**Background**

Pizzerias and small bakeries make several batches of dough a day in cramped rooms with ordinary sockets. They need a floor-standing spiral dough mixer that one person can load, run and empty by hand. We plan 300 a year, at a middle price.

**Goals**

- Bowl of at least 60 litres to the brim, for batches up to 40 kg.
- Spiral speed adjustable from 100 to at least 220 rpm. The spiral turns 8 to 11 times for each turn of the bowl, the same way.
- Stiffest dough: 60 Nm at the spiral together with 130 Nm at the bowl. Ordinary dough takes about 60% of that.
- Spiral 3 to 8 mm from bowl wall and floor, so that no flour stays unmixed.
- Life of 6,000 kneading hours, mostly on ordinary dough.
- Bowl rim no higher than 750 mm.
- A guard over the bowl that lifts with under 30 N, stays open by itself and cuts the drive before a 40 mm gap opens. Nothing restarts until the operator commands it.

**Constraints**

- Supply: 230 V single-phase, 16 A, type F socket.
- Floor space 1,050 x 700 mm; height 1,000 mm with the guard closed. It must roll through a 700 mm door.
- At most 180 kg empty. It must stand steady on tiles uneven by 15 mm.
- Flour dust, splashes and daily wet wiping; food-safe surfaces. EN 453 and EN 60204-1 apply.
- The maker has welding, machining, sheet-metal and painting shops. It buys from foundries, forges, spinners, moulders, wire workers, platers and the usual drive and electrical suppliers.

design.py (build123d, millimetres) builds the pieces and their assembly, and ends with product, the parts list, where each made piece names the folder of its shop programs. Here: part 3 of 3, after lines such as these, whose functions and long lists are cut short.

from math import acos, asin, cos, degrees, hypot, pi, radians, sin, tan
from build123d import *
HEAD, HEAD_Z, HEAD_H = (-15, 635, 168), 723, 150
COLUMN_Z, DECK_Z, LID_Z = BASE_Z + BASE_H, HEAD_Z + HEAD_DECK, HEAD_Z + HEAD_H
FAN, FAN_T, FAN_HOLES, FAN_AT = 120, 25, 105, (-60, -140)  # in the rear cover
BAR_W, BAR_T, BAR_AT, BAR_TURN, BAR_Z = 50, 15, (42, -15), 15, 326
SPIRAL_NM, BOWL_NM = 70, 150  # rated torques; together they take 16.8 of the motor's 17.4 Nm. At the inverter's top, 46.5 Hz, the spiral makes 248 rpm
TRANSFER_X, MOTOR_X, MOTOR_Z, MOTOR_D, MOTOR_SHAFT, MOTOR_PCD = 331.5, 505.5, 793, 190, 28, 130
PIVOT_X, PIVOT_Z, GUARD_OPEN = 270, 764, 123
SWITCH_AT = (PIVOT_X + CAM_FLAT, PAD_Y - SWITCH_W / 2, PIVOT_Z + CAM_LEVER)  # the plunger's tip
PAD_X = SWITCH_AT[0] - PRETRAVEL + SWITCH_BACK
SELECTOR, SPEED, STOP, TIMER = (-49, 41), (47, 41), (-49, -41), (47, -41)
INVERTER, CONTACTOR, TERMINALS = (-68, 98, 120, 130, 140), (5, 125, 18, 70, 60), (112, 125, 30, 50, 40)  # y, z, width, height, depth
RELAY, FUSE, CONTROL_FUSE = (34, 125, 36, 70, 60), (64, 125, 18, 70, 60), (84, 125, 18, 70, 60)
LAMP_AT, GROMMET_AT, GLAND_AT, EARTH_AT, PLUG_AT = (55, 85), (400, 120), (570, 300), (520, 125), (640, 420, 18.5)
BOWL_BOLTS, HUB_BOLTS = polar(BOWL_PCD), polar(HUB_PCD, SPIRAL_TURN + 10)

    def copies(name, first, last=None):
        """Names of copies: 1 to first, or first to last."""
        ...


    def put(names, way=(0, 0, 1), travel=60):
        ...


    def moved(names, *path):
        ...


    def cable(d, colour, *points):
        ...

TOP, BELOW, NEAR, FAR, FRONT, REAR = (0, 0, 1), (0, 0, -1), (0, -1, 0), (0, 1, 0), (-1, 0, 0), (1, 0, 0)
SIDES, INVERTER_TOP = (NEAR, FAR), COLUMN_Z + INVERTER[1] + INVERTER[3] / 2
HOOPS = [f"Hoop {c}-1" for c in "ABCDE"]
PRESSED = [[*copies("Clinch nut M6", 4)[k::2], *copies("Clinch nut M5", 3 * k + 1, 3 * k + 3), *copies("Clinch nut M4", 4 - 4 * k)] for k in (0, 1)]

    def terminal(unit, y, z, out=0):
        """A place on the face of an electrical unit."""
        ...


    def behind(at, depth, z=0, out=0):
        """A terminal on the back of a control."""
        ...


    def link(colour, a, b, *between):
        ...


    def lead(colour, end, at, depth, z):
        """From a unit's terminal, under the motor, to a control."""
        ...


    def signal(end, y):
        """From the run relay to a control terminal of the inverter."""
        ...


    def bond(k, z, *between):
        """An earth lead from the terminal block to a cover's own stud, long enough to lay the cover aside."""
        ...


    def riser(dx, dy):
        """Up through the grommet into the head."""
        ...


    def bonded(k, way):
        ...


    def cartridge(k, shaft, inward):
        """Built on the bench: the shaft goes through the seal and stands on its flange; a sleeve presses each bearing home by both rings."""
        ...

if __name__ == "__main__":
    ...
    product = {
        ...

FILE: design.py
        "followers": [{"joint": "plunger", "between": ["Switch plunger-1", "Guard cam-1"], "toward": -1}],
        "cables": [
            cable(9, "black", (PLUG_AT[0] - 60, *PLUG_AT[1:]), (540, 400, 8), (520, 300, 20), (570, 240, 200), (GLAND_AT[0], 205, GLAND_AT[1]), (GLAND_AT[0], 140, GLAND_AT[1]), (520, 114, 365), terminal(TERMINALS, 0, -5, 25), terminal(TERMINALS, 0, -5)),
            link("brown", terminal(TERMINALS, -10, 18), terminal(FUSE, 0, 28)),
            link("brown", terminal(FUSE, 0, -28), terminal(CONTACTOR, 5, 28)),
            link("blue", terminal(TERMINALS, 0, 18), terminal(CONTACTOR, -5, 28)),
            link("brown", terminal(CONTACTOR, 5, -28), terminal(INVERTER, 50, -55), (540, 20, 335)),
            link("blue", terminal(CONTACTOR, -5, -28), terminal(INVERTER, 50, -45), (540, 10, 345)),
            cable(3, "green", terminal(TERMINALS, 10, -18), terminal(TERMINALS, 10, -18, 20), (490, 125, 290), (EARTH_AT[0] - 22, EARTH_AT[1], COLUMN_Z + 3), (EARTH_AT[0] - 14, EARTH_AT[1], COLUMN_Z + 2)),
            link("green", terminal(TERMINALS, 10, -10), terminal(INVERTER, 50, -35), (520, 70, 335), (555, 20, 325)),
            bond(0, 2, (485, 100, 458), (415, 30, 458), (400, -60, 480), (430, -90, 450), (456, -130, 470)),
            bond(1, 10, (520, 130, 420), (560, 130, 330), (590, 90, 310), (600, 70, 340)),
            bond(2, 18, (450, 125, 450), (405, 126, 510), *riser(0, 0), (430, 150, 760), (560, 150, 790), (500, 145, 845)),
            cable(9, "grey", terminal(INVERTER, 30, 40), terminal(INVERTER, 30, 40, 25), (570, 60, 420), (530, 118, 470), (MOTOR_X, 118, 550), (MOTOR_X, 118, MOTOR_Z - 200)),
            cable(4, "grey", terminal(INVERTER, 40, 25), terminal(INVERTER, 40, 25, 15), (562, 10, 398), (556, 70, 415), (545, 118, 470), (MOTOR_X + 20, 118, 550), (MOTOR_X + 20, 118, MOTOR_Z - 200)),  # two cores, from the thermal cut-out
            # mains contactor: control fuse, emergency stop, coil, neutral. Only the emergency stop takes the mains off the inverter
            link("brown", terminal(FUSE, 0, -20), terminal(CONTROL_FUSE, 0, 28)),
            lead("red", terminal(CONTROL_FUSE, 0, -28), STOP, 42, -10),
            lead("red", terminal(CONTACTOR, 5, 14), STOP, 42, 10),
            link("blue", terminal(CONTACTOR, -5, 14), terminal(TERMINALS, 0, 8)),
            # run relay: emergency stop, guard switch, timer, then the selector's middle contact or the relay's own first contact, coil, neutral.
            # Once it has dropped, or the mains has failed, it pulls in again only with the selector at 0
            cable(2, "red", behind(STOP, 42, 10), behind(STOP, 42, 10, 15), (392, 0, 500), *riser(-3, 0), (385, 134, 772), (PAD_X + 12, SWITCH_AT[1], SWITCH_AT[2] - 7)),

            cable(2, "red", behind(TIMER, 30, 10), behind(TIMER, 30, 10, 15), (430, -100, 505), (396, 0, 515), *riser(0, 3), (385, 137, 786), (PAD_X + 12, SWITCH_AT[1], SWITCH_AT[2] + 7)),
            lead("red", terminal(RELAY, -12, 28), TIMER, 30, -10),
            lead("red", terminal(RELAY, -12, 28), SELECTOR, 42, 16),
            lead("red", terminal(RELAY, -6, 14), SELECTOR, 42, 8),
            link("red", terminal(RELAY, -12, -28), terminal(RELAY, -6, 14)),
            link("blue", terminal(RELAY, 6, 14), terminal(TERMINALS, 0, 8)),
            # its second contact passes the inverter's 24 V to the selector, and two cores bring back forward or reverse
            signal(terminal(RELAY, 0, 28), 50),
            lead("violet", terminal(RELAY, 0, -28), SELECTOR, 42, -8),
            cable(4, "grey", behind(SELECTOR, 42, -16), behind(SELECTOR, 42, -16, 15), (445, -108, 510), (450, -105, 460), (450, -105, INVERTER_TOP)),
            # its third opens the safe stop input: the inverter brakes for a second, then switches the torque off
            signal(terminal(RELAY, 12, 28), 40), signal(terminal(RELAY, 12, -28), 30),
            cable(5, "grey", behind(SPEED, 16), behind(SPEED, 16, 0, 15), (535, -120, 520), (530, -112, 460), (530, -112, INVERTER_TOP)),  # three cores
            # the fan on the inverter's 24 V, the lamp beside the contactor's coil: both stay on with the guard open
            *[cable(2, colour, terminal(INVERTER, y, -55), terminal(INVERTER, y, -55, 15), (570, y - 10, 280), (580, y + 60, 280), (608, 30, z), (608, FAN_AT[0] + FAN / 2, z)) for colour, y, z in (("red", 10, 315), ("black", 20, 322))],
            *[cable(2, colour, terminal(CONTACTOR, y, 14), terminal(CONTACTOR, y, 14, 30), (490, 95 + y, 448), (410, 112 + dy, 510), *riser(dx, dy), (372, 92 + dy, 752), (150, 92 + dy, 744), (LAMP_AT[0] + 20, LAMP_AT[1] + dy, 762), (LAMP_AT[0], LAMP_AT[1] + dy, HEAD_Z + 24))
              for colour, y, dx, dy in (("red", 5, 3, 0), ("blue", -5, 0, -3))],
        ],

        "order": [
            *[{"group": f"{end} plate", "steps": [put(f"{end} castor plate-1"), put(copies("Castor nut", k, k + 1))]} for end, k in (("Front", 1), ("Rear", 3))],
            {"group": "base", "steps": [put("Base wall-1"), put("Base back-1", REAR), put("Base deck-1"), put("@Front plate", BELOW), put("@Rear plate", BELOW)]},
            {"group": "head", "steps": [put("Head wall-1"), put("Head back-1", REAR), put("Head deck-1", BELOW), put("Head rim-1")]},
            *[{"group": f"side {k}", "steps": [put(n), put([c for c in PRESSED[k] if "M5" not in c], SIDES[1 - k]), put([c for c in PRESSED[k] if "M5" in c], FRONT, 400)]} for k, n in enumerate(("Column side-1", "Column far side-1"))],
            put("@base"), put("Column front-1"), put("@side 0", NEAR), put("@side 1", FAR), put("@head"),
            {"group": "bowl shaft", "steps": [put("Bowl shaft-1"), put("Bowl flange-1")]},
            {"group": "bowl spindle", "steps": cartridge(2, "@bowl shaft", BELOW)},
            moved("@bowl spindle", (0, 0, 110), (-400, 0, 0)), moved(copies("Housing screw", 4), (0, 0, -90), (80, 0, 0), (0, 0, -100)),
            {"group": "spiral spindle", "steps": cartridge(1, "Spiral shaft-1", TOP)},
            moved("@spiral spindle", (0, 0, -150), (-400, 0, 0)), put(copies("Spindle screw", 4), TOP, 170),
            *[step for k, way, back in ((1, TOP, -50), (2, BELOW, 50)) for step in (
                moved([f"Flange bearing-{k}", f"Flange bearing ring-{k}"], (0, 0, back), (350, 0, 0)), put(f"Nut plate-{k}", way, 200), moved(copies("Bolt M14x35", 2 * k - 1, 2 * k), (0, 0, back), (350, 0, 0)))],
            put("Transfer shaft-1", TOP, 720), put(copies("Set screw M6x8", 2), REAR, 300),
            *[moved(name, (15, 0, 0), (0, 0, rise)) for name, rise in (("Short key-1", 130), ("Long key-3", -130))],
            {"group": "head wheel", "steps": [put("Head wheel hub-1"), put("Head wheel-1")]},
            {"group": "bowl wheel", "steps": [put("Bowl wheel hub-1"), put("Bowl wheel-1", BELOW)]},
            put("Spiral sprocket-1", TOP, 120), put("@head wheel", TOP, 120), moved("Spring pin-1", (0, -115, 0), (0, 0, 100)),
            put("Transfer sprocket-1", BELOW, 130), moved("Spring pin-2", (0, 70, 0), (0, 0, -110)), moved("@bowl wheel", (0, 0, -50), (130, 0, 0), (0, 0, -100)),
            put("End washer-2", BELOW, 100), put("End bolt-2", BELOW, 120), {"put": ["Head chain-1", "Bowl chain-1"], "in_place": "threaded"},  # each is closed by its connecting link
            put("Motor bridge-1", TOP, 160), put(copies("Washer M8", 4), TOP, 160), put(copies("Bolt M8x16", 4), TOP, 170),
            moved(["Motor-1", "Motor shaft-1"], (0, 0, -140), (300, 0, 0)), put(copies("Bolt M8x16", 5, 8), TOP, 110), moved("Long key-2", (15, 0, 0), (0, 0, 80)), put("Motor pulley-1", TOP, 100),
            {"group": "bowl", "steps": [put("Bowl-1"), put("Bowl rim-1", BELOW, 400), put("Bowl plug-1", BELOW), put("Bowl disc-1", BELOW)]},
            moved("@bowl", (0, 0, 5), (-600, 0, 0)), *[moved(f"Bowl bolt-{k}", (0, 0, -22), (0, 5 * y, 0)) for k, (_, y) in enumerate(BOWL_BOLTS, 1)],
            {"group": "spiral", "steps": [put("Spiral-1"), put("Spiral hub-1")]},
            moved("@spiral", (0, 0, -3.5), (-290, 0, 0), (0, 0, 420)), *[moved(f"Spiral bolt-{k}", (0, 0, -26), (x, y, 0), (0, 0, 25), (0, 300 if y > 0 else -300, 0)) for k, (x, y) in enumerate(HUB_BOLTS, 1)],
            {"group": "bar", "steps": [put("Breaker bar-1"), put("Bar foot-1")]},
            moved("@bar", (0, 0, -1), (-150, 0, 0), (0, 0, 560)), put(copies("Bolt M8x20", 4), TOP, 170),
            moved("Lamp-1", (0, 0, -26), (-400, 0, 0)), put("Lamp nut-1", TOP, 150), put("Grommet-1", TOP, 160),
            *[put(n, side, 40) for k, side in enumerate(SIDES, 1) for n in (f"Guard bush-{k}", copies("Guard stop", 4)[k - 1 :: 2], copies("Stop screw", 4)[k - 1 :: 2], f"Filler plate-{k}", copies("Filler screw", 4)[k - 1 :: 2])],
            *[moved(copies("Stop nut", 4)[k::2], (0, -30 * side[1], 0), (0, 0, 140)) for k, side in enumerate(SIDES)],
            {"group": "guard", "steps": [put("Guard ring-1"), moved(["Front rib-1", *copies("Side rib", 2)], (20, 0, 0), (0, 0, 120)), put([*HOOPS, "Top hoop-1"], TOP, 120), moved("Guard bow-1", (20, 0, 0), (0, 0, 60)), put(copies("Guard hub", 2), REAR)]},
            put("@guard", TOP, 250), moved("Guard cam-1", (0, -30, 0), (0, 0, 140)), put("Guard axle-1", NEAR, 410),
            put(["Set screw M5x6-1", "Set screw M5x6-3"], REAR, 400), moved("Set screw M5x6-2", (20, 0, 0), (0, 0, 120)),
            *[put(f"{n}-{k}", side) for k, side in enumerate(SIDES, 1) for n in ("Pivot washer", "Pivot screw")],
            {"group": "switch", "steps": [put("Switch pad-1"), put(["Guard switch-1", "Switch plunger-1"], NEAR), put(copies("Switch screw", 2), NEAR)]},
            moved("@switch", (12, 0, 0), (0, -13, 0), (0, 0, 150)), put(copies("Pad washer", 2), TOP, 150), put(copies("Pad screw", 2), TOP, 160),
            moved("Long key-1", (15, 0, 0), (0, 0, 80)), put("Spiral pulley-1", TOP, 100), put(["End washer-1", "End washer-3"]), put(["End bolt-1", "End bolt-3"]), {"put": copies("Belt", 3), "in_place": "wound"},  # with the motor slid in, each passes between the large pulley and the wall
            {"group": "electrics", "steps": [put("Electrics plate-1"), put(["Inverter-1", "Contactor-1", "Run relay-1", "Fuse-1", "Control fuse-1", "Terminal block-1"], REAR), put(copies("Pan screw", 12), REAR, 160)]},
            moved("@electrics", (0, 0, 3), (300, 0, 0)), *[moved(n, (0, 0, 15), (240, 0, 0)) for n in (copies("Bolt M6x12", 2), "Earth lug-1", "Earth stud-1")],
            put("Cable gland-1", FAR), moved("Gland nut-1", (0, -40, 0), (90, 0, 0)), put("Plug-1"),
            {"group": "controls", "steps": [
                put("Control plate-1"), *bonded(1, FAR), put("Stop collar-1", NEAR), put(["Selector bezel-1", "Selector handle-1"], NEAR), put(["Stop bezel-1", "Stop button-1"], NEAR), put(["Selector switch-1", "Stop switch-1"], FAR),
                put(["Potentiometer-1", "Potentiometer spindle-1"], FAR), put(["Timer switch-1", "Timer spindle-1"], FAR), put(copies("Dial nut", 2), NEAR), put(["Speed knob-1", "Timer knob-1"], NEAR)]},
            put("Panel gasket-1", NEAR), put(copies("Plate spacer", 4), NEAR), put("@controls", NEAR), put(copies("Plate screw", 4), NEAR),
            *[step for k, side in enumerate(SIDES, 1) for step in (
                {"group": f"bracket {k}", "steps": [put(f"Stabiliser bracket-{k}"), put(f"Weld nut-{k}", BELOW)]}, put(f"@bracket {k}", side), put(copies("Bracket bolt", 8)[k - 1 :: 2], side, 120),
                moved(copies("Bracket nut", 8)[k - 1 :: 2], (0, -15 * side[1], 0), (60, 0, 0), (0, 0, -80)),
                put([f"Foot spindle-{k}", f"Foot pad-{k}"], BELOW, 100), put(f"Knob lock nut-{k}"), put(f"Foot knob-{k}"))],
            {"group": "lid", "steps": [put("Lid-1"), *bonded(3, BELOW)]},
            {"group": "back", "steps": [put("Rear cover-1"), *bonded(2, FRONT), put("Fan-1", FRONT), put(["Inlet filter-1", "Outlet filter-1"], REAR),
                                        put(copies("Fan screw", 4) + copies("Filter screw", 4), REAR), put(copies("Fan nut", 4) + copies("Filter nut", 4), FRONT)]},
            put("@lid"), put(copies("Cover screw", 6)), put("Belly plate-1", BELOW), put(copies("Cover screw", 7, 10), BELOW), put("@back", REAR), put(copies("Cover screw", 11, 16), REAR), put("Rating plate-1", NEAR),
            *[put([f"{n}-{k}" for n in ("Castor stem", "Castor fork", "Castor wheel", "Castor tyre", "Castor pedal")[: 5 if k < 3 else 4]], BELOW) for k in range(1, 5)],
        ],
        "show": [
            {"move": {"guard": GUARD_OPEN}, "seconds": 1.2}, {"move": {"guard": 0}, "seconds": 1},
            {"move": {"timer": 90, "speed": 120, "selector": 45}, "seconds": 0.6}, {"light": True, "seconds": 0.2},
            {"move": {"motor": -8100}, "seconds": 3.5, "steady": True},
        ],
        "carries": [{"on": ["Bowl-1"], "newtons": 600}],
        "spec": {"volts": 230, "watts": 2900, "size": [None, None, 875], "grams": 161000, "loads": [
            {"joint": "spiral", "newton_metres": SPIRAL_NM}, {"joint": "bowl", "newton_metres": BOWL_NM},
            {"on": "Breaker bar-1", "newtons": 400, "way": FAR, "at": [*BAR_AT, 410]}, {"on": "Foot pad-1", "newtons": 700, "way": TOP},
            {"in": "Control plate-1", "bar": 0},  # the column breathes through its filters; the gasket only keeps splashes out
        ]},
    }
